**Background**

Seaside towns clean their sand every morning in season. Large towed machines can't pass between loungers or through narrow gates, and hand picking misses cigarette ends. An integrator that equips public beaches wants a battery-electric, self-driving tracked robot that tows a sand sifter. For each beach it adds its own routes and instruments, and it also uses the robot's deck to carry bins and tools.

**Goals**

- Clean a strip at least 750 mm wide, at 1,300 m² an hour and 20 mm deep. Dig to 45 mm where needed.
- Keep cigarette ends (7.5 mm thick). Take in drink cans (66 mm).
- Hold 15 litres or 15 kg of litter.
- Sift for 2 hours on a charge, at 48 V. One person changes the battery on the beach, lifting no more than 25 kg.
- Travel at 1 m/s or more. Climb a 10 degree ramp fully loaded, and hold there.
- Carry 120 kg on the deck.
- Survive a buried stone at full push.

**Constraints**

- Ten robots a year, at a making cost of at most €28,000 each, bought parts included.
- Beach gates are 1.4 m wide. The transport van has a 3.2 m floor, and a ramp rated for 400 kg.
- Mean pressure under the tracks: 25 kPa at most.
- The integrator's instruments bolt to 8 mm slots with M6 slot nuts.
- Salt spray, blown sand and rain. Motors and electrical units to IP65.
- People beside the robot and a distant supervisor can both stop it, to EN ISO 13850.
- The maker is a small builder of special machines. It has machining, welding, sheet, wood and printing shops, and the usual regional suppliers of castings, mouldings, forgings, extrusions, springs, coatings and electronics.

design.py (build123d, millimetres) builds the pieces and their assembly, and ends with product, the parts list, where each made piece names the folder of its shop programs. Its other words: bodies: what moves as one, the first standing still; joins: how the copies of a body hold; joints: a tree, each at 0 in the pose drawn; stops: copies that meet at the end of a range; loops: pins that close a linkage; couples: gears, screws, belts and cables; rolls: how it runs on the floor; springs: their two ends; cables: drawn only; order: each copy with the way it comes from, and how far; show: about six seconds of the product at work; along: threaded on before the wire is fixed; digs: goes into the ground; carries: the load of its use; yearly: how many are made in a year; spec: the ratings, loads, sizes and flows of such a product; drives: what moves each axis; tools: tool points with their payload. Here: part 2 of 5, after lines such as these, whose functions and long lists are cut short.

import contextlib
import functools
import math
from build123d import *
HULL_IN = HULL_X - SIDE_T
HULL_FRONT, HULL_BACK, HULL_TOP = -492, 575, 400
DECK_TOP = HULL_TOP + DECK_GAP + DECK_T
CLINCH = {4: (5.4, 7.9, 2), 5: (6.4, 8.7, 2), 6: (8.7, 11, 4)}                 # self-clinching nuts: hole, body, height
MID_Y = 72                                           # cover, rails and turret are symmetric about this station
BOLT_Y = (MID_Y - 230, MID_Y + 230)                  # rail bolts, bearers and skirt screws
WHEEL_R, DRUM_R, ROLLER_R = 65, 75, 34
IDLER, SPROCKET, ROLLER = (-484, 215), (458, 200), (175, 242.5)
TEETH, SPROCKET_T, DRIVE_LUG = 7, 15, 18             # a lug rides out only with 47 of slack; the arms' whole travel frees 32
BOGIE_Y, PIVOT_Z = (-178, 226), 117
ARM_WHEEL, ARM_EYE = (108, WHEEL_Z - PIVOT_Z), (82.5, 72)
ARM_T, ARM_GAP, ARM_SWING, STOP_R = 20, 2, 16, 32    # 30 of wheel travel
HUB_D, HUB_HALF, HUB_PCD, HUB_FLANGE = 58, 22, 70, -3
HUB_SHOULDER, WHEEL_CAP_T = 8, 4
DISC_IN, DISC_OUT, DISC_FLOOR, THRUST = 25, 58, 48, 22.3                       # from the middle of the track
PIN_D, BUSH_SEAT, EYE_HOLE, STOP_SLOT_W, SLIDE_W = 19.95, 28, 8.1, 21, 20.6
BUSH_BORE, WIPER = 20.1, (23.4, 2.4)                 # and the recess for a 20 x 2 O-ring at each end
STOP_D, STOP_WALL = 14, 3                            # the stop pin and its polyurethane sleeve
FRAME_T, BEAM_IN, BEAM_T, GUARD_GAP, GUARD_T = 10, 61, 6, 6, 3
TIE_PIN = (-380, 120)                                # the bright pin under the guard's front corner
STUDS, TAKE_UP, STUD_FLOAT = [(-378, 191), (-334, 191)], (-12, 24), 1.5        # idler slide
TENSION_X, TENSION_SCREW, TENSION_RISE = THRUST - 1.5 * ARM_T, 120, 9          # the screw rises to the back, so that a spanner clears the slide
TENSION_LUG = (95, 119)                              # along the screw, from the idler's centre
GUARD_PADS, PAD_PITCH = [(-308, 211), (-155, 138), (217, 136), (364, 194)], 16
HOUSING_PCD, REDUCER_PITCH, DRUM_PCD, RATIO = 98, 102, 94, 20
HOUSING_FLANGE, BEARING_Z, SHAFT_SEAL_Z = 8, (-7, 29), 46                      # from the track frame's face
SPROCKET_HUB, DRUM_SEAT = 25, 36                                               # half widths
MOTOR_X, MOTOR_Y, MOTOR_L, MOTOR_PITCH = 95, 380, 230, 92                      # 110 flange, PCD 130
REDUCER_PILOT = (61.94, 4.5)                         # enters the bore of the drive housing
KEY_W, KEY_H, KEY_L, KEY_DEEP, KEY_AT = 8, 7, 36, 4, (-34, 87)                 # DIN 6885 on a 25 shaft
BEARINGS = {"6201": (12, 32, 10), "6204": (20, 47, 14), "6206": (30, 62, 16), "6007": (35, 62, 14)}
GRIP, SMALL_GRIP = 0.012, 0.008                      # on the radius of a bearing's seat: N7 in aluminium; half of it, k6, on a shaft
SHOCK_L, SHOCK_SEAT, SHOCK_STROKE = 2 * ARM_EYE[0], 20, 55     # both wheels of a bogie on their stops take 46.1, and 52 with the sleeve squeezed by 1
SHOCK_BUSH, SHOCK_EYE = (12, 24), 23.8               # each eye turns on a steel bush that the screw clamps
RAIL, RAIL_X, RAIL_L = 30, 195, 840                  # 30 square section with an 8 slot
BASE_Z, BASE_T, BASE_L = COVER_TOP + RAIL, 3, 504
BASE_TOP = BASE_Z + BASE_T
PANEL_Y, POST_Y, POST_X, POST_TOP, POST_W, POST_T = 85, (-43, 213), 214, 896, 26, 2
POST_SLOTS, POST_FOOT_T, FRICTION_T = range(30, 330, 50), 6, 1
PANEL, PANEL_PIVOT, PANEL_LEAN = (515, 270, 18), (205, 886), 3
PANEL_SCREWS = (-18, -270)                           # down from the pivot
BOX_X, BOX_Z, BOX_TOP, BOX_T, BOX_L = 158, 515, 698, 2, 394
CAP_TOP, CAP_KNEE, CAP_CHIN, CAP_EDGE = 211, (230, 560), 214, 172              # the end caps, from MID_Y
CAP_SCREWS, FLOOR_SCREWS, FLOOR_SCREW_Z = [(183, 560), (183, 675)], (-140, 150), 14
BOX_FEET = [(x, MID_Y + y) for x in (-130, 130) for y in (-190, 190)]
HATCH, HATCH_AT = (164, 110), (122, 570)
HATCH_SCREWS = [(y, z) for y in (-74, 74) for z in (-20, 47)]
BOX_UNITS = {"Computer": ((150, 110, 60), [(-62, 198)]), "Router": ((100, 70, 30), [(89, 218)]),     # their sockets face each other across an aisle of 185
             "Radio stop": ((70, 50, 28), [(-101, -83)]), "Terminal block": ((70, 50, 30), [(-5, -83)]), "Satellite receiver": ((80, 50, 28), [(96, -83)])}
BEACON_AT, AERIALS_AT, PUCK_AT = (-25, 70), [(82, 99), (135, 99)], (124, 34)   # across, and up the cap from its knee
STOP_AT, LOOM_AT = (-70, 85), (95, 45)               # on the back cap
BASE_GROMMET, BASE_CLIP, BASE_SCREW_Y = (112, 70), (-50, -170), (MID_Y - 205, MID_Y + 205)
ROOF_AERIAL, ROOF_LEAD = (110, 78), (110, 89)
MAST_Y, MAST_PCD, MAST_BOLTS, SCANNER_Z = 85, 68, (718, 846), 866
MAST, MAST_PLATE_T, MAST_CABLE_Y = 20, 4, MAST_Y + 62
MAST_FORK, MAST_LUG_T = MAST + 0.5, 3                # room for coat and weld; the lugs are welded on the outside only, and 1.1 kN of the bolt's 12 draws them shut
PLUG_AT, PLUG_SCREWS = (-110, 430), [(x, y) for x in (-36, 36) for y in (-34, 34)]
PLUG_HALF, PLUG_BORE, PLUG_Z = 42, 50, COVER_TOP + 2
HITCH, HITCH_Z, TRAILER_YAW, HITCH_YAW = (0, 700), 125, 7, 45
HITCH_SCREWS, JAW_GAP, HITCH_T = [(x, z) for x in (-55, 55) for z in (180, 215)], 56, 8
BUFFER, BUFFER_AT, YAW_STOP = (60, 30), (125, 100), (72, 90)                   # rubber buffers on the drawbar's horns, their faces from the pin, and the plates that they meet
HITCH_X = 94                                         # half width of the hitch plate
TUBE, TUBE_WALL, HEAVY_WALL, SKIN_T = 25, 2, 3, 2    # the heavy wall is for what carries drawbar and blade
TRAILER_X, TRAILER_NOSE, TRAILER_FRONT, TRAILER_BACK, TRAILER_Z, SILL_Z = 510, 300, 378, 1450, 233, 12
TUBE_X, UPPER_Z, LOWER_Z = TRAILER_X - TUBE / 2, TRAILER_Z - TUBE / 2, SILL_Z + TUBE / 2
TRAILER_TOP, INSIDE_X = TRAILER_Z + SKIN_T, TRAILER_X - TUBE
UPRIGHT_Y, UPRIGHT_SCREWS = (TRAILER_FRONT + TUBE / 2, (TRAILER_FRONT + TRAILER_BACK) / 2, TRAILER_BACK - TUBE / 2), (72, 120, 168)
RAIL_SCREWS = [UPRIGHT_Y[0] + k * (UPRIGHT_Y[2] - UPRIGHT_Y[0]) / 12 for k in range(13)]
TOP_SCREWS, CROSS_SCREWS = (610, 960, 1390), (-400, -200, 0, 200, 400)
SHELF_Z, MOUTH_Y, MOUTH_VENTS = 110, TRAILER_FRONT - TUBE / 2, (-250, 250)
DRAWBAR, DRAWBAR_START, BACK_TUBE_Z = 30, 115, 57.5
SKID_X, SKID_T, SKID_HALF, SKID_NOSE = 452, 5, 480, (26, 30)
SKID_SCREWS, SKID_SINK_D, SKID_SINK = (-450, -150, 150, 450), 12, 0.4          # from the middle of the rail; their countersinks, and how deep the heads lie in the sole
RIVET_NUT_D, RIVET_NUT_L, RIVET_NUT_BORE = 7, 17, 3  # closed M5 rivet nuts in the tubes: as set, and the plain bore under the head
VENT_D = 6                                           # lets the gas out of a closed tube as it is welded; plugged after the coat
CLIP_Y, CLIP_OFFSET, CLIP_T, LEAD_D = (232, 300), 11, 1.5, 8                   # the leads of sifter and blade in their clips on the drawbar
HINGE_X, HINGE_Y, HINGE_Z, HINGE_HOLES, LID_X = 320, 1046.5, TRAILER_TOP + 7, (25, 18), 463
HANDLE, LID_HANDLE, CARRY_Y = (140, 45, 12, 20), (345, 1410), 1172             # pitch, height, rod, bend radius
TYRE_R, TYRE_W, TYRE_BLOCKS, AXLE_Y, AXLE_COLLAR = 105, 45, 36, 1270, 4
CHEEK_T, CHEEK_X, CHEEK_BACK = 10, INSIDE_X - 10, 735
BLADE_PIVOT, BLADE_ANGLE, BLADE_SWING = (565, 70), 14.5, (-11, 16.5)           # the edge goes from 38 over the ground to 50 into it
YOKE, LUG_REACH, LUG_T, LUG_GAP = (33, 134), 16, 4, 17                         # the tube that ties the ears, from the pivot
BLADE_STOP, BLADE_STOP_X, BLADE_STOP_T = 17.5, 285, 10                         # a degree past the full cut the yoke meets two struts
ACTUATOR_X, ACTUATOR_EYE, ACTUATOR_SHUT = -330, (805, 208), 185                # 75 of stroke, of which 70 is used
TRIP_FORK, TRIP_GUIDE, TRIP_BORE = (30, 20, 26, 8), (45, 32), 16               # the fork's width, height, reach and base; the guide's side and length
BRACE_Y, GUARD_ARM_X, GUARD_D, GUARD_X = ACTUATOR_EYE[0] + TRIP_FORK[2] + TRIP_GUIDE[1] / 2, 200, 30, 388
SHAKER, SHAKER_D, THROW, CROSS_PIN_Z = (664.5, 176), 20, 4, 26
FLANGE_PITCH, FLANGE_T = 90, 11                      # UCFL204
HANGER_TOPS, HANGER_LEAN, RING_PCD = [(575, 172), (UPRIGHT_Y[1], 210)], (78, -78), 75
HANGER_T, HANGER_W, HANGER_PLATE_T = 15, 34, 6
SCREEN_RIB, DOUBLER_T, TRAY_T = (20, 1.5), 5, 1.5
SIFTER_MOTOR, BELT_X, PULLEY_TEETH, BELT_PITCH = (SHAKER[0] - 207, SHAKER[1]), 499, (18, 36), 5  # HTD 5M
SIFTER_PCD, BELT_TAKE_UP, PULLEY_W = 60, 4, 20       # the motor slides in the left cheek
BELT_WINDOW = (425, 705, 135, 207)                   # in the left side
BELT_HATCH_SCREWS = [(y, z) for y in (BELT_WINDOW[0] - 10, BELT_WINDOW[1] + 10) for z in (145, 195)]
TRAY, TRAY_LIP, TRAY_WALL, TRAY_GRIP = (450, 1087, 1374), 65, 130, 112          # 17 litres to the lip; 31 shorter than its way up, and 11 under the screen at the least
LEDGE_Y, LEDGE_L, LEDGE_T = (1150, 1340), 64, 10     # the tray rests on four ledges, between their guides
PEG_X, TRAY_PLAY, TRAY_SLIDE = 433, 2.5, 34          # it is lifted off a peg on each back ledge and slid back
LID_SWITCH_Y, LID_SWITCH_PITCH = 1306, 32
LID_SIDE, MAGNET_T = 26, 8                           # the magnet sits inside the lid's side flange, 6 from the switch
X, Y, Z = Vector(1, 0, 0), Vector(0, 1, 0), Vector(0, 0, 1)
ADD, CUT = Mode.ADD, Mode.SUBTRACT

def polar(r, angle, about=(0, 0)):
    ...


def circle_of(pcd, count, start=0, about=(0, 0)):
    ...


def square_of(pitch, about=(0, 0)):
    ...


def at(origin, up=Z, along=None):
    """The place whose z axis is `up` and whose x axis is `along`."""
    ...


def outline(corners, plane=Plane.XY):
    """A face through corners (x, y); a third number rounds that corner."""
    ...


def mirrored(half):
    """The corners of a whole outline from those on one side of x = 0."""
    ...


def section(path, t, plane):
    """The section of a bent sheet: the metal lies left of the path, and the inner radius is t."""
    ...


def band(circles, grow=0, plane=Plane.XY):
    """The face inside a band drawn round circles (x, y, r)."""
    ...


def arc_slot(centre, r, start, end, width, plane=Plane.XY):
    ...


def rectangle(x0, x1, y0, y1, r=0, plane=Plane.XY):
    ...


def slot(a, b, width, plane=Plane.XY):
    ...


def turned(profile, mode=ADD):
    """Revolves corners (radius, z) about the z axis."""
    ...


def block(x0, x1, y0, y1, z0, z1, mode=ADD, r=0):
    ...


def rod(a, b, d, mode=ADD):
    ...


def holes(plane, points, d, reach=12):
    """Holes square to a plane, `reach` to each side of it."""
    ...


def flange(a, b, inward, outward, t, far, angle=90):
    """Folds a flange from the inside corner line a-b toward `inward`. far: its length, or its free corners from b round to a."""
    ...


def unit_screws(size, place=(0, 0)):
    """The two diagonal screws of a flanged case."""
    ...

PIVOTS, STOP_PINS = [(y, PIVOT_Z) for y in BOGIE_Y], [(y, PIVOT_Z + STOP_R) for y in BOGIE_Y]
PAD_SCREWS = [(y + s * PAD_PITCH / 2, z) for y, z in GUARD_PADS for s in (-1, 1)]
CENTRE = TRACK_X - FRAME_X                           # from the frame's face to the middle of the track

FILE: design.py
def make_stop_sleeve():
    r = STOP_D / 2
    with BuildPart() as sleeve:
        turned([(r, 0), (r + STOP_WALL, 0), (r + STOP_WALL, THRUST + BEAM_IN), (r, THRUST + BEAM_IN)])
    return sleeve.part


def make_pin_sleeve():
    length = BEAM_IN - THRUST
    with BuildPart() as sleeve:
        turned([(10.6, 0), (14, 0), (14, length), (10.6, length), (10.1, length - 0.5), (10.1, 0.5)])
    return sleeve.part


def hub_seat(centre):
    holes(Plane.XY, [centre], HUB_D, ARM_T)
    holes(Plane.XY, circle_of(HUB_PCD, 3, 60, centre), 6, ARM_T)


LUG_STEP, LUG_DEEP = 46, 10
STOP_SLOT = (90 - math.degrees(0.5 / STOP_R), 90 - ARM_SWING + math.degrees(0.5 / STOP_R))


def make_suspension_arm():
    """A bell crank: wheel, pivot, the eye of the spring unit, and a slot round the stop pin"""
    with BuildPart() as arm:
        extrude(band([(0, 0, 21), (*ARM_WHEEL, 42), (*polar(STOP_R, 90 - ARM_SWING / 2), 20.5)]), ARM_T)
        extrude(band([(ARM_WHEEL[0] - 8, ARM_WHEEL[1], 32), (*ARM_EYE, 13)]), ARM_T)
        fillet([e for e in arm.edges().filter_by(Axis.Z) if 55 < e.center().X < 125 and 0 < e.center().Y < 40], 8)
        extrude(arc_slot((0, 0), STOP_R, *sorted(STOP_SLOT), STOP_SLOT_W), ARM_T, mode=CUT)
        block(50, 120, LUG_STEP, 100, 0, LUG_DEEP, CUT)
        holes(Plane.XY, [(0, 0)], BUSH_SEAT, ARM_T)
        holes(Plane.XY, [ARM_EYE], EYE_HOLE, ARM_T)
        hub_seat(ARM_WHEEL)
    return arm.part


BUSH_ENDS = (-1.9, ARM_T + 0.2)


def make_arm_bush():
    """Runs dry on the stainless pin; an O-ring at each end keeps the sand out"""
    (start, end), r, bore, recess, deep = BUSH_ENDS, BUSH_SEAT / 2 + 0.04, BUSH_BORE / 2, WIPER[0] / 2, WIPER[1]
    with BuildPart() as bush:
        turned([(recess, start), (17, start), (17, 0), (r, 0), (r, end - 0.5), (r - 0.5, end), (recess, end), (recess, end - deep), (bore, end - deep), (bore, start + deep), (recess, start + deep)])
    return bush.part


SLIDE_Y, SLIDE_Z = [y - IDLER[0] for y, _ in STUDS], STUDS[0][1] - IDLER[1]
SLIDE_PLAY = (SLIDE_W - PIN_D) / 2
SLIDE_SLOT = (SLIDE_Y[0] - TAKE_UP[1] + SLIDE_PLAY, SLIDE_Y[1] - TAKE_UP[0] - SLIDE_PLAY)


def make_idler_carrier():
    """Slides on two studs to tension the track, and is then clamped on them"""
    ends = [(y, SLIDE_Z) for y in SLIDE_SLOT]
    with BuildPart() as carrier:
        extrude(band([(0, 0, 42), (*ends[0], 21)]), ARM_T)
        extrude(slot(*ends, 42), ARM_T)
        extrude(slot(*ends, SLIDE_W), ARM_T, mode=CUT)
        hub_seat((0, 0))
    return carrier.part


def on_screw(along, up=0):
    return polar(up, TENSION_RISE + 90, polar(along, TENSION_RISE))


def make_tension_block():
    """The back stud stands in a slot, which takes up the studs' error in pitch"""
    (front, back), (near, far), low, high = SLIDE_Y, TENSION_LUG, SLIDE_Z - 16, SLIDE_Z + 16
    with BuildPart() as nut:
        extrude(outline([(front - 17, low, 12), (back + 18, low, 12), (back + 18, high, 12), (far + 2.5, high, 3), on_screw(far, -10), (*on_screw(far, 11), 2), (*on_screw(near, 11), 2),
                         on_screw(near, -10), (front - 17, high - 6, 5)]), ARM_T / 2, both=True)
        holes(Plane.XY, [(front, SLIDE_Z)], SLIDE_W, ARM_T)
        extrude(slot((back - STUD_FLOAT, SLIDE_Z), (back + STUD_FLOAT, SLIDE_Z), SLIDE_W), ARM_T, both=True, mode=CUT)
        rod((*on_screw(near - 1), 0), (*on_screw(far + 1), 0), 10, CUT)
    return nut.part


def make_wheel_hub():
    """Seats for two 6204 bearings"""
    r, seat, h = HUB_D / 2 - 0.03, BEARINGS["6204"][1] / 2 - GRIP, HUB_HALF
    with BuildPart() as hub:
        turned([(24, -h), (r - 0.5, -h), (r, -h + 0.5), (r, HUB_FLANGE), (41, HUB_FLANGE), (41, ARM_GAP), (r, ARM_GAP), (r, h - 0.8), (r - 0.8, h), (24, h),
                (seat, h - 0.5), (seat, HUB_SHOULDER), (20.5, HUB_SHOULDER), (20.5, -HUB_SHOULDER), (seat, -HUB_SHOULDER), (seat, 0.5 - h)])
        holes(Plane.XY, circle_of(HUB_PCD, 3, 60), 6.6, 5)
    return hub.part


def make_wheel_axle():
    end, collar, r = DISC_FLOOR - 0.2, HUB_SHOULDER, BEARINGS["6204"][0] / 2 + GRIP / 2
    with BuildPart() as axle:
        turned([(0, -end), (9.2, -end), (r, 0.8 - end), (r, -collar), (12.5, -collar), (12.5, collar), (r, collar), (r, end - 0.8), (9.2, end), (0, end)])
        for s in (-1, 1):
            holes(Plane.XY.offset(s * end), [(0, 0)], 8, 22)
    return axle.part


def make_road_wheel():
    """Also the idler: one disc runs on each side of the horns. Its boss runs close over the hub's end, and shields the bearing's seal"""
    r, shield = WHEEL_R, HUB_HALF + 0.8
    with BuildPart() as wheel:
        turned([(10.55, HUB_HALF), (14, HUB_HALF), (14, shield), (HUB_D / 2, shield), (HUB_D / 2, DISC_IN), (r - 2, DISC_IN), (r, DISC_IN + 2), (r, DISC_OUT - 3), (r - 3, DISC_OUT), (r - 17, DISC_OUT), (r - 21, DISC_FLOOR), (10.05, DISC_FLOOR), (10.05, HUB_HALF + 0.5)])
    return wheel.part


def make_wheel_cap():
    with BuildPart() as cap:
        rod((0, 0, 0), (0, 0, WHEEL_CAP_T), 44)
        holes(Plane.XY, [(0, 0)], 9)
        holes(Plane.XY, circle_of(30, 6), 5.5)
    return cap.part


ROLLER_WAIST = (12.5, 33)                            # radius and half length


def make_carrier_roller():
    """A spool on two 6201 bearings; its waist clears the horns and the spring unit."""
    h, r, seat = DISC_OUT - 2, ROLLER_R, BEARINGS["6201"][1] / 2 - SMALL_GRIP
    half = [ROLLER_WAIST, (r, ROLLER_WAIST[1]), (r, h - 2), (r - 2, h), (16.5, h), (seat, h - 0.5), (seat, h - 10), (9.5, h - 10)]
    with BuildPart() as roller:
        turned([(x, -z) for x, z in reversed(half)] + half)
    return roller.part


def make_shock_body():
    """Eye at the origin, axis along z, pin along x"""
    with BuildPart() as body:
        rod((-SHOCK_EYE / 2, 0, 0), (SHOCK_EYE / 2, 0, 0), 22)
        turned([(0, 6), (8, 6), (8, SHOCK_SEAT - 4), (19, SHOCK_SEAT - 4), (19, SHOCK_SEAT), (12, SHOCK_SEAT), (12, 86), (5.1, 86), (5.1, 21.5), (0, 21.5)])
        holes(Plane.YZ, [(0, 0)], SHOCK_BUSH[0] + 0.04, SHOCK_EYE)
    return body.part


def make_shock_rod():
    with BuildPart() as piston:
        rod((-SHOCK_EYE / 2, 0, 0), (SHOCK_EYE / 2, 0, 0), 22)
        turned([(0, 6), (8, 6), (8, SHOCK_SEAT - 4), (19, SHOCK_SEAT - 4), (19, SHOCK_SEAT), (5, SHOCK_SEAT), (5, 88), (0, 88)])
        holes(Plane.YZ, [(0, 0)], SHOCK_BUSH[0] + 0.04, SHOCK_EYE)
    return piston.part


def make_shock_bush():
    return make_ring(8.05, *SHOCK_BUSH, -SHOCK_BUSH[1] / 2)


# Chrome-silicon wire, ends ground: 24 N/mm, 720 N as fitted against 644 from the loaded robot's weight; 1,830 N and 910 MPa on the stops; solid at 71.5, 73 at the shortest
SPRING = {"wire": 5.5, "outer": 38, "active_coils": 11, "free_length": 155, "fitted_length": SHOCK_L - 2 * SHOCK_SEAT}


def make_suspension_spring():
    r, length = SPRING["outer"] / 2, SPRING["fitted_length"]
    with BuildPart() as spring:
        turned([(r - SPRING["wire"], 0), (r, 0), (r, length), (r - SPRING["wire"], length)])
    return spring.part


def make_outer_beam():
    """Ties the outer ends of the pins together, behind the guard"""
    lobes = [corner for y in BOGIE_Y for corner in ((y - 55, 162, 15), (y - 20, 103, 14), (y + 20, 103, 14), (y + 58, 162, 15))]
    with BuildPart() as beam:
        extrude(outline([(-392, TIE_PIN[1] - 12, 11), (-369, TIE_PIN[1] - 12, 11), (-355, 162, 10), *lobes, (384, 162, 10), (384, 206, 10), (-270, 206, 20), (-295, 223, 10), (-325, 223, 10), (-392, 202, 10)], Plane.YZ), BEAM_T)
        holes(Plane.YZ, PIVOTS + STUDS, 9)
        holes(Plane.YZ, STOP_PINS + [TIE_PIN], 6.6)
        holes(Plane.YZ, PAD_SCREWS, 5)
    return beam.part


def make_guard_pad():
    with BuildPart() as pad:
        extrude(slot((-PAD_PITCH / 2, 0), (PAD_PITCH / 2, 0), 14), GUARD_GAP)
        holes(Plane.XY, [(-PAD_PITCH / 2, 0), (PAD_PITCH / 2, 0)], 5.5)
    return pad.part


def make_track_guard():
    scallops = [(-400, 126, 14), (-290, 165, 110), (-180, 80, 52), (-75, 148, 95), (27, 82, 58), (125, 148, 90), (226, 82, 48), (305, 155, 90), (432, 130, 14)]
    top = [(420, 226, 14), (350, 240, 40), (258, 238, 20), (205, 205, 45), (145, 208, 25), (128, 238, 6), (-303, 238, 15), (-400, 200, 15)]
    with BuildPart() as guard:
        extrude(outline(scallops + top, Plane.YZ), GUARD_T)
        vents = [((-192 - 19.6 * k, 191), (-192 - 19.6 * k, 217)) for k in range(6)] + [((248 + 17 * k, 191), (248 + 17 * k, 217)) for k in range(6)]
        vents += [((102 - 18.8 * k, 191), (116 - 18.8 * k, 217)) for k in range(12)]
        vents += [((y - w, z + 9 * k), (y + w, z + 9 * k)) for y, z, w in ((-183, 142, 7), (26, 155, 15), (238, 151, 10)) for k in (-1, 0, 1)]
        extrude([slot(a, b, 3.5, Plane.YZ) for a, b in vents], GUARD_T, mode=CUT)
        extrude([arc_slot((-366, 173), 17, start, start + 140, 3.5, Plane.YZ) for start in (20, 200)], GUARD_T, mode=CUT)
        holes(Plane.YZ, PAD_SCREWS + PIVOTS, 5.5)
        holes(Plane.YZ, [(25, 125)], 11)
    return guard.part


# ---- Drive: z runs outward from the track frame's face
O_RING_GROOVE = (80.5, 87.1, 1.9)
CLIP_GROOVE, SHAFT_D, OUTPUT_W = (65, BEARING_Z[0] - 2.15, BEARING_Z[0]), 25, BEARINGS["6206"][2]
HOUSING_SECTION = [(31.6, -13.6), (37.2, -13.6), (38, -12.8), (38, 0), (58, 0), (58, HOUSING_FLANGE), (38, HOUSING_FLANGE), (38, 56), (37, 57), (20, 57),
                   (20, SHAFT_SEAL_Z + 7), (26, SHAFT_SEAL_Z + 7), (26, SHAFT_SEAL_Z - 0.5), (26.5, BEARING_Z[1] + OUTPUT_W), (31 - GRIP, BEARING_Z[1] + OUTPUT_W), (31 - GRIP, -13)]


def make_drive_housing():
    """Seats for two 6206 bearings, a DIN 472 ring and a 30 x 52 x 7 seal; the same bore centres the reducer."""
    clip, inner, outer = CLIP_GROOVE
    with BuildPart() as housing:
        turned(HOUSING_SECTION)
        rod((0, 0, inner), (0, 0, outer), clip, CUT)
        turned([(O_RING_GROOVE[0] / 2, 0), (O_RING_GROOVE[1] / 2, 0), (O_RING_GROOVE[1] / 2, O_RING_GROOVE[2]), (O_RING_GROOVE[0] / 2, O_RING_GROOVE[2])], CUT)
        holes(Plane.XY, circle_of(HOUSING_PCD, 6), 9, HOUSING_FLANGE)
    return housing.part


def make_drive_shaft():
    keyed, seat, end = SHAFT_D / 2 - 0.01, BEARINGS["6206"][0] / 2 + GRIP / 2, CENTRE + SPROCKET_HUB - 0.2
    collar, nose = (BEARING_Z[0] + OUTPUT_W, BEARING_Z[1]), CENTRE - SPROCKET_HUB
    with BuildPart() as shaft:
        turned([(0, -57), (11.5, -57), (keyed, -56), (keyed, -10), (14, -10), (seat, -9), (seat, collar[0]), (18.5, collar[0]), (18.5, collar[1]), (seat, collar[1]),
                (seat, nose - 1), (14, nose), (keyed, nose), (keyed, end - 0.8), (11.7, end), (0, end)])
        for z in KEY_AT:
            extrude(slot((0, z - (KEY_L - KEY_W) / 2), (0, z + (KEY_L - KEY_W) / 2), KEY_W, Plane.YZ.offset(SHAFT_D / 2 - KEY_DEEP)), KEY_H, mode=CUT)
        holes(Plane.XY.offset(end), [(0, 0)], 8, 22)
    return shaft.part


def make_key():
    with BuildPart() as key:
        extrude(slot((0, -(KEY_L - KEY_W) / 2), (0, (KEY_L - KEY_W) / 2), KEY_W, Plane.YZ.offset(SHAFT_D / 2 - KEY_DEEP)), KEY_H)
    return key.part


KEYWAY = 15.8


def make_sprocket_hub():
    h, bore = SPROCKET_HUB, SHAFT_D / 2
    with BuildPart() as hub:
        turned([(bore + 0.6, -h), (24, -h), (25, 1 - h), (25, h - 1), (24, h), (bore, h), (bore, 0.6 - h)])
        block(0, KEYWAY, -KEY_W / 2, KEY_W / 2, -h, h, CUT)
    return hub.part


def make_sprocket():
    root = DRUM_R - DRIVE_LUG - 2
    with BuildPart() as sprocket:
        with BuildSketch():
            Circle(DRUM_R)
            with PolarLocations(0, TEETH):
                add(outline([(78, -14.5), (78, 14.5), (root, 7, 4), (root, -7, 4)]), mode=CUT)
        extrude(amount=SPROCKET_T / 2, both=True)
        holes(Plane.XY, [(0, 0)], 50.2)
        holes(Plane.XY, circle_of(DRUM_PCD, 4, 45), 6.6)
    return sprocket.part


def make_sprocket_drum():
    """Bears the belt on each side of the horns."""
    face, r = SPROCKET_T / 2, DRUM_R
    with BuildPart() as drum:
        turned([(40, face), (53.5, face), (53.5, DISC_IN), (r - 2, DISC_IN), (r, DISC_IN + 2), (r, DISC_OUT - 3), (r - 3, DISC_OUT), (60, DISC_OUT), (56, DRUM_SEAT), (40, DRUM_SEAT)])
        holes(Plane.XY, circle_of(DRUM_PCD, 4, 45), 6.6, 40)
    return drum.part


def make_shaft_seal():
    with BuildPart() as seal:
        turned([(15, 0), (17, 0), (18, 5), (24, 5), (24, 0), (26, 0), (26, 7), (15, 7)])
    return seal.part


def make_circlip():
    with BuildPart() as clip:
        turned([(27.5, 0), (CLIP_GROOVE[0] / 2, 0), (CLIP_GROOVE[0] / 2, 2), (27.5, 2)])
        block(0, 40, -7, 7, 0, 2, CUT)
    return clip.part


REDUCER_IN, REDUCER_FACE = HULL_IN - MOTOR_X, SPROCKET[0] - MOTOR_Y
REDUCER_HOLES = [(x, y, 0) for x, y in square_of(REDUCER_PITCH)]
MOTOR_HOLES = [(-REDUCER_FACE, u, v - REDUCER_IN) for u, v in square_of(MOTOR_PITCH)]


def make_reducer_case():
    """Right-angle planetary reducer: output face on z = 0, motor face toward -x."""
    pilot, high = REDUCER_PILOT[0] / 2, REDUCER_PILOT[1]
    with BuildPart() as case:
        block(-60, 60, -60, 60, -20, 0, r=6)
        rod((0, 0, -62), (0, 0, -20), 112)
        block(-REDUCER_FACE, 58, -58, 58, -REDUCER_IN - 58, -REDUCER_IN + 58, r=4)
        turned([(0, 0), (pilot, 0), (pilot, high - 0.4), (pilot - 0.4, high), (0, high)])
        rod((0, 0, -150), (0, 0, high), 45.4, CUT)
        rod((0, 0, -50.1), (0, 0, -29.9), 80.2, CUT)
        rod((-REDUCER_FACE, 0, -REDUCER_IN), (0, 0, -REDUCER_IN), 34.4, CUT)
        rod((29.9 - REDUCER_FACE, 0, -REDUCER_IN), (44.1 - REDUCER_FACE, 0, -REDUCER_IN), 44.2, CUT)
        rod((-REDUCER_FACE, 0, -REDUCER_IN), (-REDUCER_FACE + 4, 0, -REDUCER_IN), 95, CUT)
        holes(Plane.XY, square_of(REDUCER_PITCH), 8, 17)
        holes(Plane.YZ.offset(-REDUCER_FACE), [p[1:] for p in MOTOR_HOLES], 8, 17)
    return case.part


def make_reducer_output():
    with BuildPart() as output:
        turned([(0, -149.8), (22.5, -149.8), (22.5, -50), (40, -50), (40, -30), (22.5, -30), (22.5, -0.5), (13.3, -0.5), (12.5, -1.3), (12.5, -50), (0, -50)])
        block(0, KEYWAY, -KEY_W / 2, KEY_W / 2, -50, 0, CUT)
    return output.part


def make_reducer_input():
    """In the motor's frame: z runs from its flange into the reducer."""
    with BuildPart() as sleeve:
        turned([(9.5, 5), (17, 5), (17, 30), (22, 30), (22, 44), (17, 44), (17, REDUCER_FACE - 23.5), (0, REDUCER_FACE - 23.5), (0, 42), (9.5, 42)])
        block(0, 12.3, -3, 3, 5, 42, CUT)
    return sleeve.part


MOTOR_PLUGS = [(-20, -205), (20, -205)]


def make_motor_stator():
    """Servo motor with brake and encoder; 110 flange, 95 pilot."""
    with BuildPart() as motor:
        block(-55, 55, -55, 55, -MOTOR_L, -12)
        add(Solid.make_cylinder(57, MOTOR_L, Plane.XY.offset(-MOTOR_L)), mode=Mode.INTERSECT)
        for z in (-140, -190):                       # seams of brake and encoder cover
            turned([(53.5, z), (60, z), (60, z + 1.5), (53.5, z + 1.5)], CUT)
        block(-55, 55, -55, 55, -12, 0, r=6)
        rod((0, 0, 0), (0, 0, 3), 94.95)
        for x, z in MOTOR_PLUGS:
            block(x - 11, x + 11, 48, 78, z - 14, z + 14, r=3)
        rod((0, 0, -135), (0, 0, -15), 56.6, CUT)
        rod((0, 0, -15), (0, 0, 3), 19.2, CUT)
        holes(Plane.XY.offset(-6), square_of(MOTOR_PITCH), 9, 6)
    return motor.part


def make_motor_rotor():
    with BuildPart() as rotor:
        turned([(0, -134.8), (28, -134.8), (28, -15.2), (9.5, -15.2), (9.5, 40), (0, 40)])
        block(0, 12, -3, 3, 8, 38)
    return rotor.part


# ======================================================================== Turret
RAIL_SECTION = mirrored([(0, 19), (5, 19), (8.25, 23), (8.25, 27), (4, 27), (4, RAIL), (RAIL / 2, RAIL), (RAIL / 2, 0)])
RAIL_VOID = mirrored([(12, 3), (12, 15)])


def make_rail():
    with BuildPart() as rail:
        extrude(outline(RAIL_SECTION, Plane.XZ), RAIL_L / 2, both=True)
        extrude(outline(RAIL_VOID, Plane.XZ), RAIL_L / 2, both=True, mode=CUT)
        holes(Plane.XY, [(0, y - MID_Y) for y in BOLT_Y], 6.6, RAIL)
        holes(Plane.XY.offset(RAIL), [(0, y - MID_Y) for y in BOLT_Y], 11, RAIL - 3)
    return rail.part


def make_slot_nut():
    with BuildPart() as nut:
        extrude(outline(mirrored([(4.6, -10.5), (7.9, -6.5), (7.9, -3), (3.9, -3), (3.9, -1)]), Plane.XZ), 10, both=True)
        holes(Plane.XY, [(0, 0)], 6)
    return nut.part


def make_base_plate():
    with BuildPart() as plate:
        block(-RAIL_X - RAIL / 2, RAIL_X + RAIL / 2, -BASE_L / 2 + 8, BASE_L / 2 - 8, 0, BASE_T, r=4)
        for s in (-1, 1):
            block(-178, 178, s * (BASE_L / 2 - 8), s * BASE_L / 2, 0, BASE_T)
            flange((-178, s * BASE_L / 2, 0), (178, s * BASE_L / 2, 0), -Z, Y * s, BASE_T, 18)
        holes(Plane.XY, [(x, y - MID_Y) for x in (-RAIL_X, RAIL_X) for y in POST_Y + BASE_SCREW_Y], 6.6)
        holes(Plane.XY, [(BASE_CLIP[0], BASE_CLIP[1] - MID_Y)], 5.5)
        holes(Plane.XY, [(x, y - MID_Y) for x, y in BOX_FEET], 6.6)
    return plate.part


def make_panel_post():
    """A slotted channel about its foot screw; the web faces +x."""
    web, half, pivot = POST_X - RAIL_X, POST_W / 2, PANEL_PIVOT[1] - BASE_TOP
    with BuildPart() as post:
        extrude(section([(1, -half), (web, -half), (web, half), (1, half)], POST_T, Plane.XY.offset(POST_FOOT_T)), POST_TOP - BASE_TOP - POST_FOOT_T)
        wall = Plane.YZ.offset(web - POST_T)
        extrude([slot((0, z), (0, z + 24), 5, wall) for z in POST_SLOTS], POST_T, mode=CUT)
        holes(wall, [(0, pivot + PANEL_SCREWS[0])], 11, 3)
        holes(Plane.XZ, [(PANEL_PIVOT[0] - RAIL_X, pivot)], 6.6, 20)
    return post.part


def make_post_foot():
    with BuildPart() as foot:
        block(-15, POST_X - RAIL_X + 4, -POST_W / 2 - 4, POST_W / 2 + 4, 0, POST_FOOT_T, r=3)
        holes(Plane.XY, [(0, 0)], 6.6)
    return foot.part


ARM_WEB, ARM_HALF = 13, POST_W / 2 + FRICTION_T + POST_T     # from the panel's pivot to the back of the panel


def make_panel_arm():
    """Straddles the post and tilts about the knob's bolt, until the top of its web meets the post."""
    with BuildPart() as arm:
        extrude(section([(-9, -ARM_HALF), (ARM_WEB, -ARM_HALF), (ARM_WEB, ARM_HALF), (-9, ARM_HALF)], POST_T, Plane.XY.offset(9)), PANEL_SCREWS[1] - 19)
        block(ARM_WEB - 2 * POST_T - 0.5, ARM_WEB, -ARM_HALF, ARM_HALF, -2, 9, CUT)
        holes(Plane.YZ.offset(ARM_WEB), [(0, z) for z in PANEL_SCREWS], 5.5, 3)
        holes(Plane.XZ, [(0, 0)], 6.6, 20)
    return arm.part


def make_post_spacer():
    with BuildPart() as spacer:
        turned([(3.5, 0), (5, 0), (5, POST_W - 2 * POST_T), (3.5, POST_W - 2 * POST_T)])
    return spacer.part


def make_knob():
    with BuildPart() as knob:
        turned([(3, 0), (7, 0), (7, 6), (12, 8), (12, 16, 2), (0, 16), (0, 12), (3, 12)])
        holes(Plane.XY.offset(12), circle_of(28, 6), 8, 6)
    return knob.part


PANEL_HOLES = [(0, y - PANEL_Y, z) for y in POST_Y for z in PANEL_SCREWS]


def make_panel_frame():
    """Its back lies on x = 0, and the pivot at z = 0."""
    l, h, t = PANEL
    with BuildPart() as frame:
        block(0, t, -l / 2, l / 2, -9 - h, -9)
        block(t - 7, t - 3, -l / 2 + 11, l / 2 - 11, 2 - h, -20, CUT)
        block(0, t, -l / 2 + 18, l / 2 - 18, 9 - h, -27, CUT)
        holes(Plane.YZ, [p[1:] for p in PANEL_HOLES], 5, 10)
    return frame.part


def make_panel_laminate():
    l, h, t = PANEL
    with BuildPart() as laminate:
        block(t - 7, t - 3, -l / 2 + 11, l / 2 - 11, 2 - h, -20)
        for k in range(4):                           # between the strings of cells
            block(t - 4, t - 3, -l / 2 + 18, l / 2 - 18, -46 - 60 * k, -43 - 60 * k, CUT)
        block(-2, t - 7, -30, 30, -250, -210)        # junction box
    return laminate.part


def make_rubber_mount():
    with BuildPart() as mount:
        turned([(0, -10), (3, -10), (3, 0), (10, 0), (10, BOX_Z - BASE_TOP), (0, BOX_Z - BASE_TOP)])
        holes(Plane.XY.offset(BOX_Z - BASE_TOP), [(0, 0)], 6, 8)
    return mount.part


def make_box_floor():
    inside = BOX_X - BOX_T
    with BuildPart() as floor:
        extrude(section([(-inside, 25), (-inside, 0), (inside, 0), (inside, 25)], BOX_T, Plane.XZ), BOX_L / 2 + 12, both=True)
        holes(Plane.YZ, [(y, FLOOR_SCREW_Z) for y in FLOOR_SCREWS], CLINCH[4][0], BOX_X)
        holes(Plane.XY, [(x, y - MID_Y) for x, y in BOX_FEET], 6.6)
        holes(Plane.XY, [(x, y - MID_Y) for size, places in BOX_UNITS.values() for x, y in unit_screws(size, places[0])], CLINCH[4][0])
        holes(Plane.XY, [(BASE_GROMMET[0], BASE_GROMMET[1] - MID_Y)], 20)
    return floor.part


def make_box_hood():
    high = BOX_TOP - BOX_Z
    with BuildPart() as hood:
        extrude(section([(BOX_X, 0), (BOX_X, high), (-BOX_X, high), (-BOX_X, 0)], BOX_T, Plane.XZ), BOX_L / 2, both=True)
        holes(Plane.YZ, [(y, FLOOR_SCREW_Z) for y in FLOOR_SCREWS], 4.5, BOX_X + 1)
        holes(Plane.YZ, [(s * y, z - BOX_Z) for y, z in CAP_SCREWS for s in (-1, 1)], CLINCH[4][0], BOX_X + 1)
        wall, y, z = Plane.YZ.offset(-BOX_X), HATCH_AT[0] - MID_Y, HATCH_AT[1] - BOX_Z
        extrude(rectangle(y - 64, y + 64, z - 24, z + 38, 6, wall), BOX_T, mode=CUT)
        holes(wall, [(y + u, z + v) for u, v in HATCH_SCREWS], CLINCH[4][0])
        holes(Plane.XY.offset(high), circle_of(MAST_PCD, 4, 45, (0, MAST_Y - MID_Y)), CLINCH[4][0])
        holes(Plane.XY.offset(high), [(0, MAST_CABLE_Y - MID_Y)], 12)
        holes(Plane.XY.offset(high), [(x, y - MID_Y) for x, y in (ROOF_AERIAL, ROOF_LEAD)], 4.5)
    return hood.part


def make_box_hatch():
    with BuildPart() as hatch:
        block(-HATCH[0] / 2, HATCH[0] / 2, -HATCH[1] / 2, HATCH[1] / 2, 0, BOX_T, r=4)
        holes(Plane.XY, HATCH_SCREWS, 4.5)
    return hatch.part


CAP_UP = Vector(0, CAP_KNEE[0] - CAP_TOP, BOX_TOP - CAP_KNEE[1])
CAP = Plane((0, -CAP_KNEE[0], CAP_KNEE[1]), x_dir=X, z_dir=X.cross(CAP_UP))   # the inside of the front cap's face


def box_cap():
    """A faceted end that fits over the hood."""
    w, knee, top, chin = BOX_X - 2, CAP.origin, Vector(0, -CAP_TOP, BOX_TOP), Vector(0, -CAP_CHIN, BOX_Z - 1)
    extrude(rectangle(-BOX_X, BOX_X, 0, CAP_UP.length, 0, CAP), BOX_T)
    flange(top - X * w, top + X * w, -CAP.z_dir, CAP.y_dir, BOX_T, CAP_TOP - CAP_EDGE, CAP_UP.get_angle(Y))
    flange(knee - X * w, knee + X * w, -CAP.z_dir, -CAP.y_dir, BOX_T, (chin - knee).length, (chin - knee).get_angle(-CAP_UP))
    for s in (-1, 1):
        side = X * (s * BOX_X)
        cheek = [side + Vector(0, y, z) for y, z in ((-CAP_EDGE, BOX_TOP - 2), (-CAP_EDGE, BOX_Z - 1), (-CAP_CHIN + 2, BOX_Z - 1))]
        flange(side + knee + CAP.y_dir, side + top - CAP.y_dir * 2, -CAP.z_dir, X * s, BOX_T, cheek)
    holes(Plane.YZ, [(-y, z) for y, z in CAP_SCREWS], 4.5, BOX_X + 3)


BEACON_PCD = 98


def make_box_front():
    with BuildPart() as cap:
        box_cap()
        holes(CAP, circle_of(BEACON_PCD, 3, 90, BEACON_AT), CLINCH[4][0], 3)
        holes(CAP, AERIALS_AT + [PUCK_AT], 4.5, 3)
    return cap.part


def make_box_back():
    with BuildPart() as cap:
        box_cap()
        holes(CAP, [STOP_AT], 22.3, 3)
        holes(CAP, [LOOM_AT], 16.3, 3)
    return cap.part


def make_beacon_base():
    with BuildPart() as base:
        turned([(0, 0), (56, 0), (56, 7, 3), (44, 7), (44, 26), (0, 26)])
        holes(Plane.XY, circle_of(BEACON_PCD, 3, 90), 4.5)
    return base.part


def make_beacon_lens():
    ribs = [corner for z in (36, 44, 52) for corner in ((43, z), (41.5, z + 2), (43, z + 4))]
    with BuildPart() as lens:
        turned([(40, 26), (43, 26), *ribs, (40, 86, 9), (12, 88), (11, 86), (0, 86), (0, 83), (37, 83), (39, 50)])
    return lens.part


def make_aerial():
    with BuildPart() as aerial:
        turned([(0, 0), (14, 0), (14, 6, 2), (6, 14), (5.5, 60), (3, 64), (2.5, 112), (0, 112)])
        holes(Plane.XY, [(0, 0)], 4, 8)
    return aerial.part


def make_satellite_aerial():
    with BuildPart() as puck:
        block(-21, 21, -23, 23, 0, 15, r=7)
        fillet(puck.edges().group_by(Axis.Z)[-1], 4)
        holes(Plane.XY, [(0, 0)], 4, 8)
    return puck.part


def make_roof_aerial():
    """Its gasket covers the holes for its screw and its lead."""
    with BuildPart() as puck:
        turned([(0, 0), (18, 0), (18, 11, 3), (0, 11)])
        holes(Plane.XY, [(0, 0)], 4, 8)
    return puck.part


def make_mast_plate():
    with BuildPart() as plate:
        rod((0, 0, 0), (0, 0, MAST_PLATE_T), 84)
        holes(Plane.XY, circle_of(MAST_PCD, 4, 45), 4.5)
    return plate.part


LUG_EYE = MAST_BOLTS[0] - BOX_TOP - MAST_PLATE_T


def make_mast_lug():
    with BuildPart() as lug:
        extrude(outline(mirrored([(15, 0), (11, LUG_EYE + 11, 10)])), MAST_LUG_T)
        holes(Plane.XY, [(0, LUG_EYE)], 9)
    return lug.part


def make_mast():
    """Solid, so that the bolts can clamp it hard."""
    h, pitch = MAST / 2, MAST_BOLTS[1] - MAST_BOLTS[0]
    with BuildPart() as mast:
        block(-h, h, -h, h, -12, pitch + 12, r=1)
        holes(Plane.XZ, [(0, 0), (0, pitch)], 9)
    return mast.part


def make_top_scanner():
    with BuildPart() as scanner:
        block(-46, 46, -46, 46, 0, 10, r=20)
        block(-50, 50, -50, 50, 10, 26, r=22)
        loft([rectangle(-53, 53, -53, 53, 25, Plane.XY.offset(26)), rectangle(-50, 50, -50, 50, 25, Plane.XY.offset(54)), rectangle(-43, 43, -43, 43, 25, Plane.XY.offset(62))], ruled=True)
        turned([(0, 62), (14, 62), (14, 108), (39, 108), (39, 113, 3), (25, 117), (0, 117)])
        extrude(outline([(-52.5, 43), (-51, 60, 2), (-36, 63), (-36, 43)], Plane.YZ), 30, both=True)      # key pad, and two lamps under it
        holes(Plane.XZ.offset(53), [(14, 34), (24, 34)], 6, 2.5)
        holes(Plane.XY, circle_of(MAST_PCD, 4, 45), 4, 9)
    return scanner.part


def make_top_scanner_ring():
    with BuildPart() as ring:
        block(-54, 54, -54, 54, 10, 26, r=26)
        block(-50, 50, -50, 50, 10, 26, CUT, r=22)
    return ring.part


def make_top_scanner_window():
    with BuildPart() as window:
        turned([(31, 62), (34, 62), (31, 108), (28, 108)])
    return window.part


def make_deck_socket():
    """Stands on the deck and reaches through the cover, which lifts off over it"""
    high = PLUG_Z - DECK_TOP
    with BuildPart() as housing:
        block(-PLUG_HALF, PLUG_HALF, -PLUG_HALF, PLUG_HALF, 0, high, r=5)
        holes(Plane.XY, [(0, 0)], PLUG_BORE, 30)
        for z in (0, high):
            holes(Plane.XY.offset(z), PLUG_SCREWS, 4, 10)
    return housing.part


def make_deck_plug():
    """Sealed hood of the turret's loom; the gland points to +y."""
    with BuildPart() as plug:
        block(-PLUG_HALF, PLUG_HALF, -PLUG_HALF, PLUG_HALF, 0, 4, r=5)
        extrude(outline([(-42, 4), (42, 4), (42, 52, 8), (20, 84, 8), (-42, 84, 6)], Plane.YZ), 28, both=True)
        rod((0, 40, 30), (0, 62, 30), 36)
        rod((0, 62, 30), (0, 92, 30), 28)
        holes(Plane.XY, PLUG_SCREWS, 4.5)
    return plug.part

# ======================================================================== Hitch
JAW_Y = HULL_BACK + HITCH_T


def stop_seat(s):
    """Where a buffer's face lies at full yaw: y points to the buffer."""
    return Pos(*HITCH, 0) * Rot(0, 0, -s * HITCH_YAW) * Pos(s * BUFFER_AT[0], BUFFER_AT[1], 0)


def make_hitch_plate():
    with BuildPart() as plate:
        extrude(rectangle(-HITCH_X, HITCH_X, HITCH_Z - JAW_GAP / 2 - 2 * HITCH_T, 232, 10, Plane.XZ), -HITCH_T)
        holes(Plane.XZ, HITCH_SCREWS, 11)
    return plate.part


def make_hitch_backing():
    with BuildPart() as plate:
        extrude(rectangle(-100, 100, 145, 232, 10, Plane.XZ), 12)
        holes(Plane.XZ, HITCH_SCREWS, 10, 13)
    return plate.part


def make_hitch_jaw():
    """Its wings carry the yaw stops; sand falls through its windows."""
    wing = [tuple((stop_seat(1) * Pos(u * BUFFER[0] / 2, -HITCH_T, 0)).position)[:2] for u in (1, -1)]
    window = [(24, JAW_Y + 24, 10), (78, JAW_Y + 24, 10), (142, HITCH[1] - 42, 8), (120, HITCH[1] - 22, 10), (24, HITCH[1] - 22, 10)]
    with BuildPart() as jaw:
        extrude(outline(mirrored([(HITCH_X - HITCH_T, JAW_Y), *wing, (34, HITCH[1] + 8, 8), (18, HITCH[1] + 24, 14)])), HITCH_T)
        extrude([outline([(s * x, y, r) for x, y, r in window]) for s in (-1, 1)], HITCH_T, mode=CUT)
        holes(Plane.XY, [HITCH], 16.5)
    return jaw.part


def make_yaw_stop():
    """Keeps the trailer off the tracks. It meets its buffer in line with the drawbar: 500 N m is a pull of 4 kN along the rod end's shank, and doesn't bend it."""
    w, h = YAW_STOP
    with BuildPart() as plate:
        extrude(rectangle(-w / 2, w / 2, -h / 2, h / 2, 8, Plane.XZ), HITCH_T)
    return plate.part


def make_yaw_buffer():
    d, high = BUFFER
    with BuildPart() as buffer:
        turned([(0, 0), (d / 2, 0), (d / 2, high, 4), (0, high)])
        holes(Plane.XY, [(0, 0)], 10, 12)
    return buffer.part


def make_rod_end_ball():
    """High-misalignment ball with its two spacers, for a 16 pin."""
    with BuildPart() as ball:
        Sphere(17)
        half = [(10.5, 12), (10.5, 21), (14, 25), (14, JAW_GAP / 2), (0, JAW_GAP / 2)]
        turned([(r, -z) for r, z in reversed(half)] + half)
        holes(Plane.XY, [(0, 0)], 16.05, JAW_GAP)
    return ball.part


ROD_END_THREAD, PLUG_NOSE, PLUG_THREAD = (40, 97), 50, 38     # M20 x 1.5


def make_rod_end():
    with BuildPart() as eye:
        Cylinder(25, 14)
        rod((0, 20, 0), (0, ROD_END_THREAD[1], 0), 20)
        Sphere(17.04, mode=CUT)
    return eye.part


def make_drawbar_plug():
    with BuildPart() as plug:
        turned([(10, -PLUG_NOSE), (14, -PLUG_NOSE), (15, 1 - PLUG_NOSE), (15, 0), (11.9, 0), (11.9, 15), (11, 16), (0, 16), (0, PLUG_THREAD - PLUG_NOSE), (10, PLUG_THREAD - PLUG_NOSE)])
    return plug.part


# ======================================================================== Trailer frame: square tubes along x
def tube(length, side=(), top=(), bottom=(), through=(), inner=(), size=TUBE, wall=TUBE_WALL):
    """Holes (x, d): side in the +y wall, top in the +z wall, bottom in the -z wall, through in both of these, inner in the -y wall."""
    h = size / 2
    with BuildPart() as bar:
        extrude(rectangle(-h, h, -h, h, wall, Plane.YZ), length / 2, both=True)
        extrude(rectangle(wall - h, h - wall, wall - h, h - wall, 0, Plane.YZ), length / 2, both=True, mode=CUT)
        for plane, reach, places in ((Plane.XZ.offset(-h), wall + 1, side), (Plane.XY.offset(h), wall + 1, top), (Plane.XY.offset(-h), wall + 1, bottom), (Plane.XY, size, through),
                                     (Plane.XZ.offset(h), wall + 1, inner)):
            for x, d in places:
                holes(plane, [(x, 0)], d, reach)
    return bar.part


RAIL_MID, UPRIGHT_MID = (TRAILER_FRONT + TRAILER_BACK) / 2, (UPPER_Z + LOWER_Z) / 2
CARRY_SCREWS = [CARRY_Y + s * HANDLE[0] / 2 for s in (-1, 1)]
LID_SWITCH_SCREWS = [LID_SWITCH_Y + s * LID_SWITCH_PITCH / 2 for s in (-1, 1)]


def upper_rail(s):
    along = lambda ys, d: [(-s * (y - RAIL_MID), d) for y in ys]
    return tube(TRAILER_BACK - TRAILER_FRONT, along(RAIL_SCREWS, RIVET_NUT_D), along(TOP_SCREWS, RIVET_NUT_D) + along(CARRY_SCREWS, 6.6), along(CARRY_SCREWS, 12),
                inner=along(LID_SWITCH_SCREWS if s < 0 else (), RIVET_NUT_D))


def make_left_upper_rail():
    return upper_rail(1)


def make_right_upper_rail():
    return upper_rail(-1)


def make_lower_rail():
    return tube(TRAILER_BACK - TRAILER_FRONT, [(y - RAIL_MID, RIVET_NUT_D) for y in UPRIGHT_Y], bottom=[(y, RIVET_NUT_D) for y in SKID_SCREWS])


def make_upright():
    return tube(UPPER_Z - LOWER_Z - TUBE, [(z - UPRIGHT_MID, RIVET_NUT_D) for z in UPRIGHT_SCREWS])


def make_axle_upright():
    return tube(UPPER_Z - LOWER_Z - TUBE, through=[(TYRE_R - UPRIGHT_MID, 16.5)])


def make_cross_tube():
    return tube(2 * INSIDE_X, top=[(x, RIVET_NUT_D) for x in CROSS_SCREWS])


HINGE_SCREWS = [s * HINGE_X + u * HINGE_HOLES[0] for s in (-1, 1) for u in (-1, 1)]


def make_hinge_tube():
    return tube(2 * INSIDE_X, top=[(x, RIVET_NUT_D) for x in HINGE_SCREWS])


def make_mouth_bar():
    return tube(2 * TRAILER_X, inner=[(x, VENT_D) for x in MOUTH_VENTS], wall=HEAVY_WALL)


def make_brace():
    """Under the top sheet, clear of the litter: it takes the king post and the blade's stops."""
    return tube(2 * INSIDE_X, top=[(x, RIVET_NUT_D) for x in CROSS_SCREWS], wall=HEAVY_WALL)


BRACE_SPANS = {"Long brace": (ACTUATOR_X + TRIP_GUIDE[0] / 2, INSIDE_X), "Short brace": (-INSIDE_X, ACTUATOR_X - TRIP_GUIDE[0] / 2)}


def rear_brace(start, end):
    """On one side of the trip guide."""
    return tube(end - start, side=[(0, VENT_D)], wall=HEAVY_WALL)


def make_long_brace():
    return rear_brace(*BRACE_SPANS["Long brace"])


def make_short_brace():
    return rear_brace(*BRACE_SPANS["Short brace"])


def make_trip_guide():
    """Welded into the rear brace; z runs along the trip bolt, and y downward."""
    side, long = TRIP_GUIDE
    with BuildPart() as guide:
        block(-side / 2, side / 2, ACTUATOR_EYE[1] - TRAILER_Z, ACTUATOR_EYE[1] - TRAILER_Z + side, -long / 2, long / 2)
        holes(Plane.XY, [(0, 0)], TRIP_BORE, long)
    return guide.part


def make_king_post():
    """Takes the drawbar's moment up to the front brace."""
    return tube(TRAILER_Z - TUBE - SHELF_Z - DRAWBAR, wall=HEAVY_WALL)


def make_tray_ledge():
    """Solid, on the inside of a lower rail; its slope leads the tray in. The tray's floor lies on z = 0."""
    guide = TRAY[0] + TRAY_T + TRAY_PLAY - INSIDE_X
    with BuildPart() as ledge:
        extrude(outline([(0, -20), (0, 50), (-10, 50, 3), (guide, 14, 10), (guide, 0), (-LEDGE_L, 0, 2), (-LEDGE_L, -12, 2), (-40, -12), (-20, -20)], Plane.XZ), LEDGE_T / 2, both=True)
        holes(Plane.XY, [(PEG_X - INSIDE_X, 0)], 5, 14)
    return ledge.part


def make_skid():
    """Wear plate under a lower rail, on the uncut sand beside the blade; the two bear 1,500 N at 13 kPa. Alike at both ends, so that it serves either side."""
    inner, outer, nose = SKID_X - TUBE_X, TUBE / 2, CHEEK_X - 2 - TUBE_X
    with BuildPart() as skid:
        block(inner, outer, 10 - SKID_HALF, SKID_HALF - 10, -SKID_T, 0)
        for s in (-1, 1):
            block(inner, nose, s * (SKID_HALF - 10), s * SKID_HALF, -SKID_T, 0)
            flange((inner, s * SKID_HALF, 0), (nose, s * SKID_HALF, 0), Z, Y * s, SKID_T, *SKID_NOSE)
        with Locations(*[at((0, y, -SKID_T), -Z) for y in SKID_SCREWS]):
            CounterSinkHole(2.75, SKID_SINK_D / 2, counter_sink_angle=90)
    return skid.part


MOUTH_POST_Z = (SHELF_Z - TUBE + SILL_Z) / 2


def make_mouth_post():
    """It vents into the lower rail, whose front end it closes."""
    return tube(SHELF_Z - TUBE - SILL_Z, inner=[(LOWER_Z - MOUTH_POST_Z, VENT_D)])


DRAWBAR_END = TRAILER_FRONT + TUBE + 5
DRAWBAR_MID = (DRAWBAR_START + DRAWBAR_END) / 2


def make_drawbar():
    return tube(DRAWBAR_END - DRAWBAR_START, top=[(y - DRAWBAR_MID, RIVET_NUT_D) for y in CLIP_Y], size=DRAWBAR, wall=HEAVY_WALL)


HORN_Y, HORN_L = BUFFER_AT[1] + BUFFER[1] + DRAWBAR / 2, BUFFER_AT[0] + 25 - DRAWBAR / 2
HORN_X = DRAWBAR / 2 + HORN_L / 2


def make_drawbar_horn():
    """Carries a yaw buffer, on each side of the drawbar."""
    return tube(HORN_L, through=[(BUFFER_AT[0] - HORN_X, 11)], size=DRAWBAR, wall=HEAVY_WALL)


def cap(size, wall):
    """Welded flush into the end of a tube, so that no salt sand gets in."""
    h = size / 2 - wall - 0.2
    with BuildPart() as plate:
        block(-h, h, -h, h, -wall, 0, r=0.5)
    return plate.part


def make_tube_cap():
    return cap(TUBE, TUBE_WALL)


def make_heavy_cap():
    return cap(TUBE, HEAVY_WALL)


def make_drawbar_cap():
    return cap(DRAWBAR, HEAVY_WALL)


def make_vent_plug():
    r = VENT_D / 2
    with BuildPart() as plug:
        turned([(0, -7), (r - 0.4, -7), (r + 0.6, -HEAVY_WALL), (r, -HEAVY_WALL), (r, 0), (r + 1.5, 0), (r + 1, 1), (0, 1)])
    return plug.part


def make_cable_clip():
    """About its screw; the lead runs along x."""
    r = LEAD_D / 2
    with BuildPart() as clip:
        block(-6, 6, -6, CLIP_OFFSET, 0, CLIP_T)
        rod((-6, CLIP_OFFSET, r + CLIP_T), (6, CLIP_OFFSET, r + CLIP_T), LEAD_D + 3.2)
        block(-6, 6, 0, 20, -1, 0, CUT)
        holes(Plane.YZ, [(CLIP_OFFSET, r + CLIP_T)], LEAD_D)
        holes(Plane.XY, [(0, 0)], 5.5, 2)
    return clip.part


BLADE = Pos(0, *BLADE_PIVOT) * Rot(BLADE_ANGLE, 0, 0)     # the blade's own frame: -y toward its edge
FLANGE_SCREWS = [(SHAKER[0] + s * FLANGE_PITCH / 2, SHAKER[1]) for s in (-1, 1)]


def cheek_plate(corners):
    extrude(outline(corners, Plane.YZ), CHEEK_T)
    holes(Plane.YZ, FLANGE_SCREWS, 10)
    holes(Plane.YZ, [BLADE_PIVOT], 20.2)
    holes(Plane.YZ, HANGER_TOPS[:1], 16.2)


def make_right_cheek():
    with BuildPart() as cheek:
        cheek_plate([(405, 20, 5), (600, 20, 5), (600, 110, 20), (CHEEK_BACK, 150, 10), (CHEEK_BACK, 225, 5), (540, 225, 5), (520, 135, 20), (405, 135, 5)])
    return cheek.part


def make_left_cheek():
    """Carries the motor, and walls the belt off from the sand."""
    with BuildPart() as cheek:
        cheek_plate([(405, 20, 5), (CHEEK_BACK, 20, 5), (CHEEK_BACK, 225, 5), (405, 225, 5)])
        holes(Plane.YZ, [SHAKER], SHAKER_D + 2)
        for (y, z), wide in [(SIFTER_MOTOR, 30.4)] + [(p, 7.2) for p in circle_of(SIFTER_PCD, 4, 45, SIFTER_MOTOR)]:
            extrude(slot((y - BELT_TAKE_UP / 2, z), (y + BELT_TAKE_UP, z), wide, Plane.YZ), CHEEK_T, mode=CUT)
    return cheek.part


def make_belt_wall():
    """Closes the belt's room at the back, between the left cheek and the side."""
    with BuildPart() as wall:
        extrude(rectangle(INSIDE_X, TRAILER_X, SILL_Z + TUBE, TRAILER_Z - TUBE, 0, Plane.XZ), -TUBE_WALL)
    return wall.part


def make_hanger_plate():
    """Spreads the load of a rear hanger's stud over the upper rail and the upright."""
    with BuildPart() as plate:
        extrude(outline(mirrored([(8, -75, 4), (50, -2, 5), (50, 16, 4)]), Plane.YZ), HANGER_PLATE_T)
        holes(Plane.YZ, [(0, 0)], 16.2)
    return plate.part


def make_shaft_guard():
    """A fixed tube round the shaker shaft, so that no hand, line or bag reaches it."""
    r = GUARD_D / 2
    with BuildPart() as guard:
        turned([(r - 1.5, -GUARD_X), (r, -GUARD_X), (r, GUARD_X), (r - 1.5, GUARD_X)])
    return guard.part


def make_guard_arm():
    root = BRACE_Y - TUBE / 2
    with BuildPart() as arm:
        extrude(outline([(root, TRAILER_Z - TUBE - 8), (root, TRAILER_Z - 3), (SHAKER[0], SHAKER[1] + 18), (SHAKER[0], SHAKER[1] - 18)], Plane.YZ), LUG_T / 2, both=True)
        rod((-LUG_T / 2, *SHAKER), (LUG_T / 2, *SHAKER), GUARD_D + 12)
        holes(Plane.YZ, [SHAKER], GUARD_D + 0.4)
    return arm.part


def make_yoke_lug():
    """About its eye; it is welded to the yoke at +y."""
    with BuildPart() as plate:
        extrude(outline([(LUG_REACH, 1 - TUBE / 2), (LUG_REACH, TUBE / 2 - 1), (-10, 10, 6), (-10, -10, 6)], Plane.YZ), LUG_T / 2, both=True)
        holes(Plane.YZ, [(0, 0)], 8.4)
    return plate.part


def make_blade_stop():
    """From the front brace to the yoke's front corner."""
    corner = (BLADE * Rot(BLADE_STOP, 0, 0) * Pos(0, YOKE[0] - TUBE / 2 + TUBE_WALL, YOKE[1] + TUBE / 2 - TUBE_WALL)).position
    root, tip = TRAILER_FRONT + TUBE, corner.Y - TUBE_WALL
    with BuildPart() as strut:
        extrude(outline([(root, TRAILER_Z - TUBE + HEAVY_WALL), (tip, corner.Z - 10, 2), (tip, corner.Z + 10, 2), (root, TRAILER_Z - HEAVY_WALL)], Plane.YZ), BLADE_STOP_T / 2, both=True)
    return strut.part


def make_lid_switch():
    """Senses its magnet through the lid's aluminium flange; z points inward from the rail."""
    with BuildPart() as switch:
        block(-25, 25, -10, 10, 0, 6, r=3)
        block(-9, 9, -10, 10, 6, 18, r=2)
        holes(Plane.XY, [(y - LID_SWITCH_Y, 0) for y in LID_SWITCH_SCREWS], 5.5)
    return switch.part


def make_lid_magnet():
    with BuildPart() as magnet:
        block(-25, 25, -10, 10, 0, MAGNET_T, r=3)
        holes(Plane.XY, [(y - LID_SWITCH_Y, 0) for y in LID_SWITCH_SCREWS], 4.5)
    return magnet.part


def make_stub_axle():
    """z runs outward from the frame's side."""
    end = AXLE_COLLAR + 2 * TYRE_W + 2
    with BuildPart() as axle:
        turned([(0, -TUBE - 4), (7.6, -TUBE - 4), (8.1, -TUBE - 3.5), (8.1, 0), (14, 0), (14, AXLE_COLLAR), (9.98, AXLE_COLLAR), (9.98, end - 1), (9.2, end - 0.2), (0, end - 0.2)])
        holes(Plane.XY.offset(end - 0.2), [(0, 0)], 8, 20)
    return axle.part


def make_trailer_tyre():
    r, w = TYRE_R, TYRE_W
    grooves = [corner for z in (15, 22.5, 30) for corner in ((r, z - 1.2), (r - 3, z - 1.2), (r - 3, z + 1.2), (r, z + 1.2))]
    with BuildPart() as tyre:
        turned([(52, 6), (72, 0.5, 20), (r, 0.5, 12), *grooves, (r, w - 0.5, 12), (72, w - 0.5, 20), (52, w - 6)])
        for k, z in enumerate((6, w - 6)):           # blocks on the shoulders, staggered
            with Locations(Pos(0, 0, z)), PolarLocations(r, TYRE_BLOCKS, 180 * k / TYRE_BLOCKS):
                Box(6, 3, 17, mode=CUT)
    return tyre.part


def make_trailer_rim():
    half = [(16.1, 14.9), (14.1, 14.9), (14.1, 1), (20, 1), (20, 8), (43, 8), (47, 4), (52, 4)]
    with BuildPart() as rim:
        turned(half + [(r, TYRE_W - z) for r, z in reversed(half)])
    return rim.part


def make_wheel_sleeve():
    """The inner rings and the spacer of a wheel's two sealed bearings."""
    with BuildPart() as sleeve:
        turned([(10, 0), (14.05, 0), (14.05, 15), (16, 15), (16, TYRE_W - 15), (14.05, TYRE_W - 15), (14.05, TYRE_W + 1), (10, TYRE_W + 1)])
    return sleeve.part


# ======================================================================== Trailer skin
SIDE_SCREWS = [(y, UPPER_Z) for y in RAIL_SCREWS] + [(y, z) for y in UPRIGHT_Y for z in (LOWER_Z, *UPRIGHT_SCREWS)]
NOSE_CORNER = (425, TRAILER_NOSE)


def side_blank():
    extrude(outline([(TRAILER_FRONT - 2, TRAILER_Z), (340, 130, 300), (362, 6, 4), (TRAILER_BACK + SKIN_T, 6, 4), (TRAILER_BACK + SKIN_T, TRAILER_Z)], Plane.YZ), SKIN_T)
    holes(Plane.YZ, SIDE_SCREWS, 5.5)
    holes(Plane.YZ, [(AXLE_Y, TYRE_R)], 40)


def make_right_side_sheet():
    with BuildPart() as sheet:
        side_blank()
    return sheet.part


def make_left_side_sheet():
    with BuildPart() as sheet:
        side_blank()
        extrude(rectangle(*BELT_WINDOW, 8, Plane.YZ), SKIN_T, mode=CUT)
        holes(Plane.YZ, BELT_HATCH_SCREWS, CLINCH[4][0])
    return sheet.part
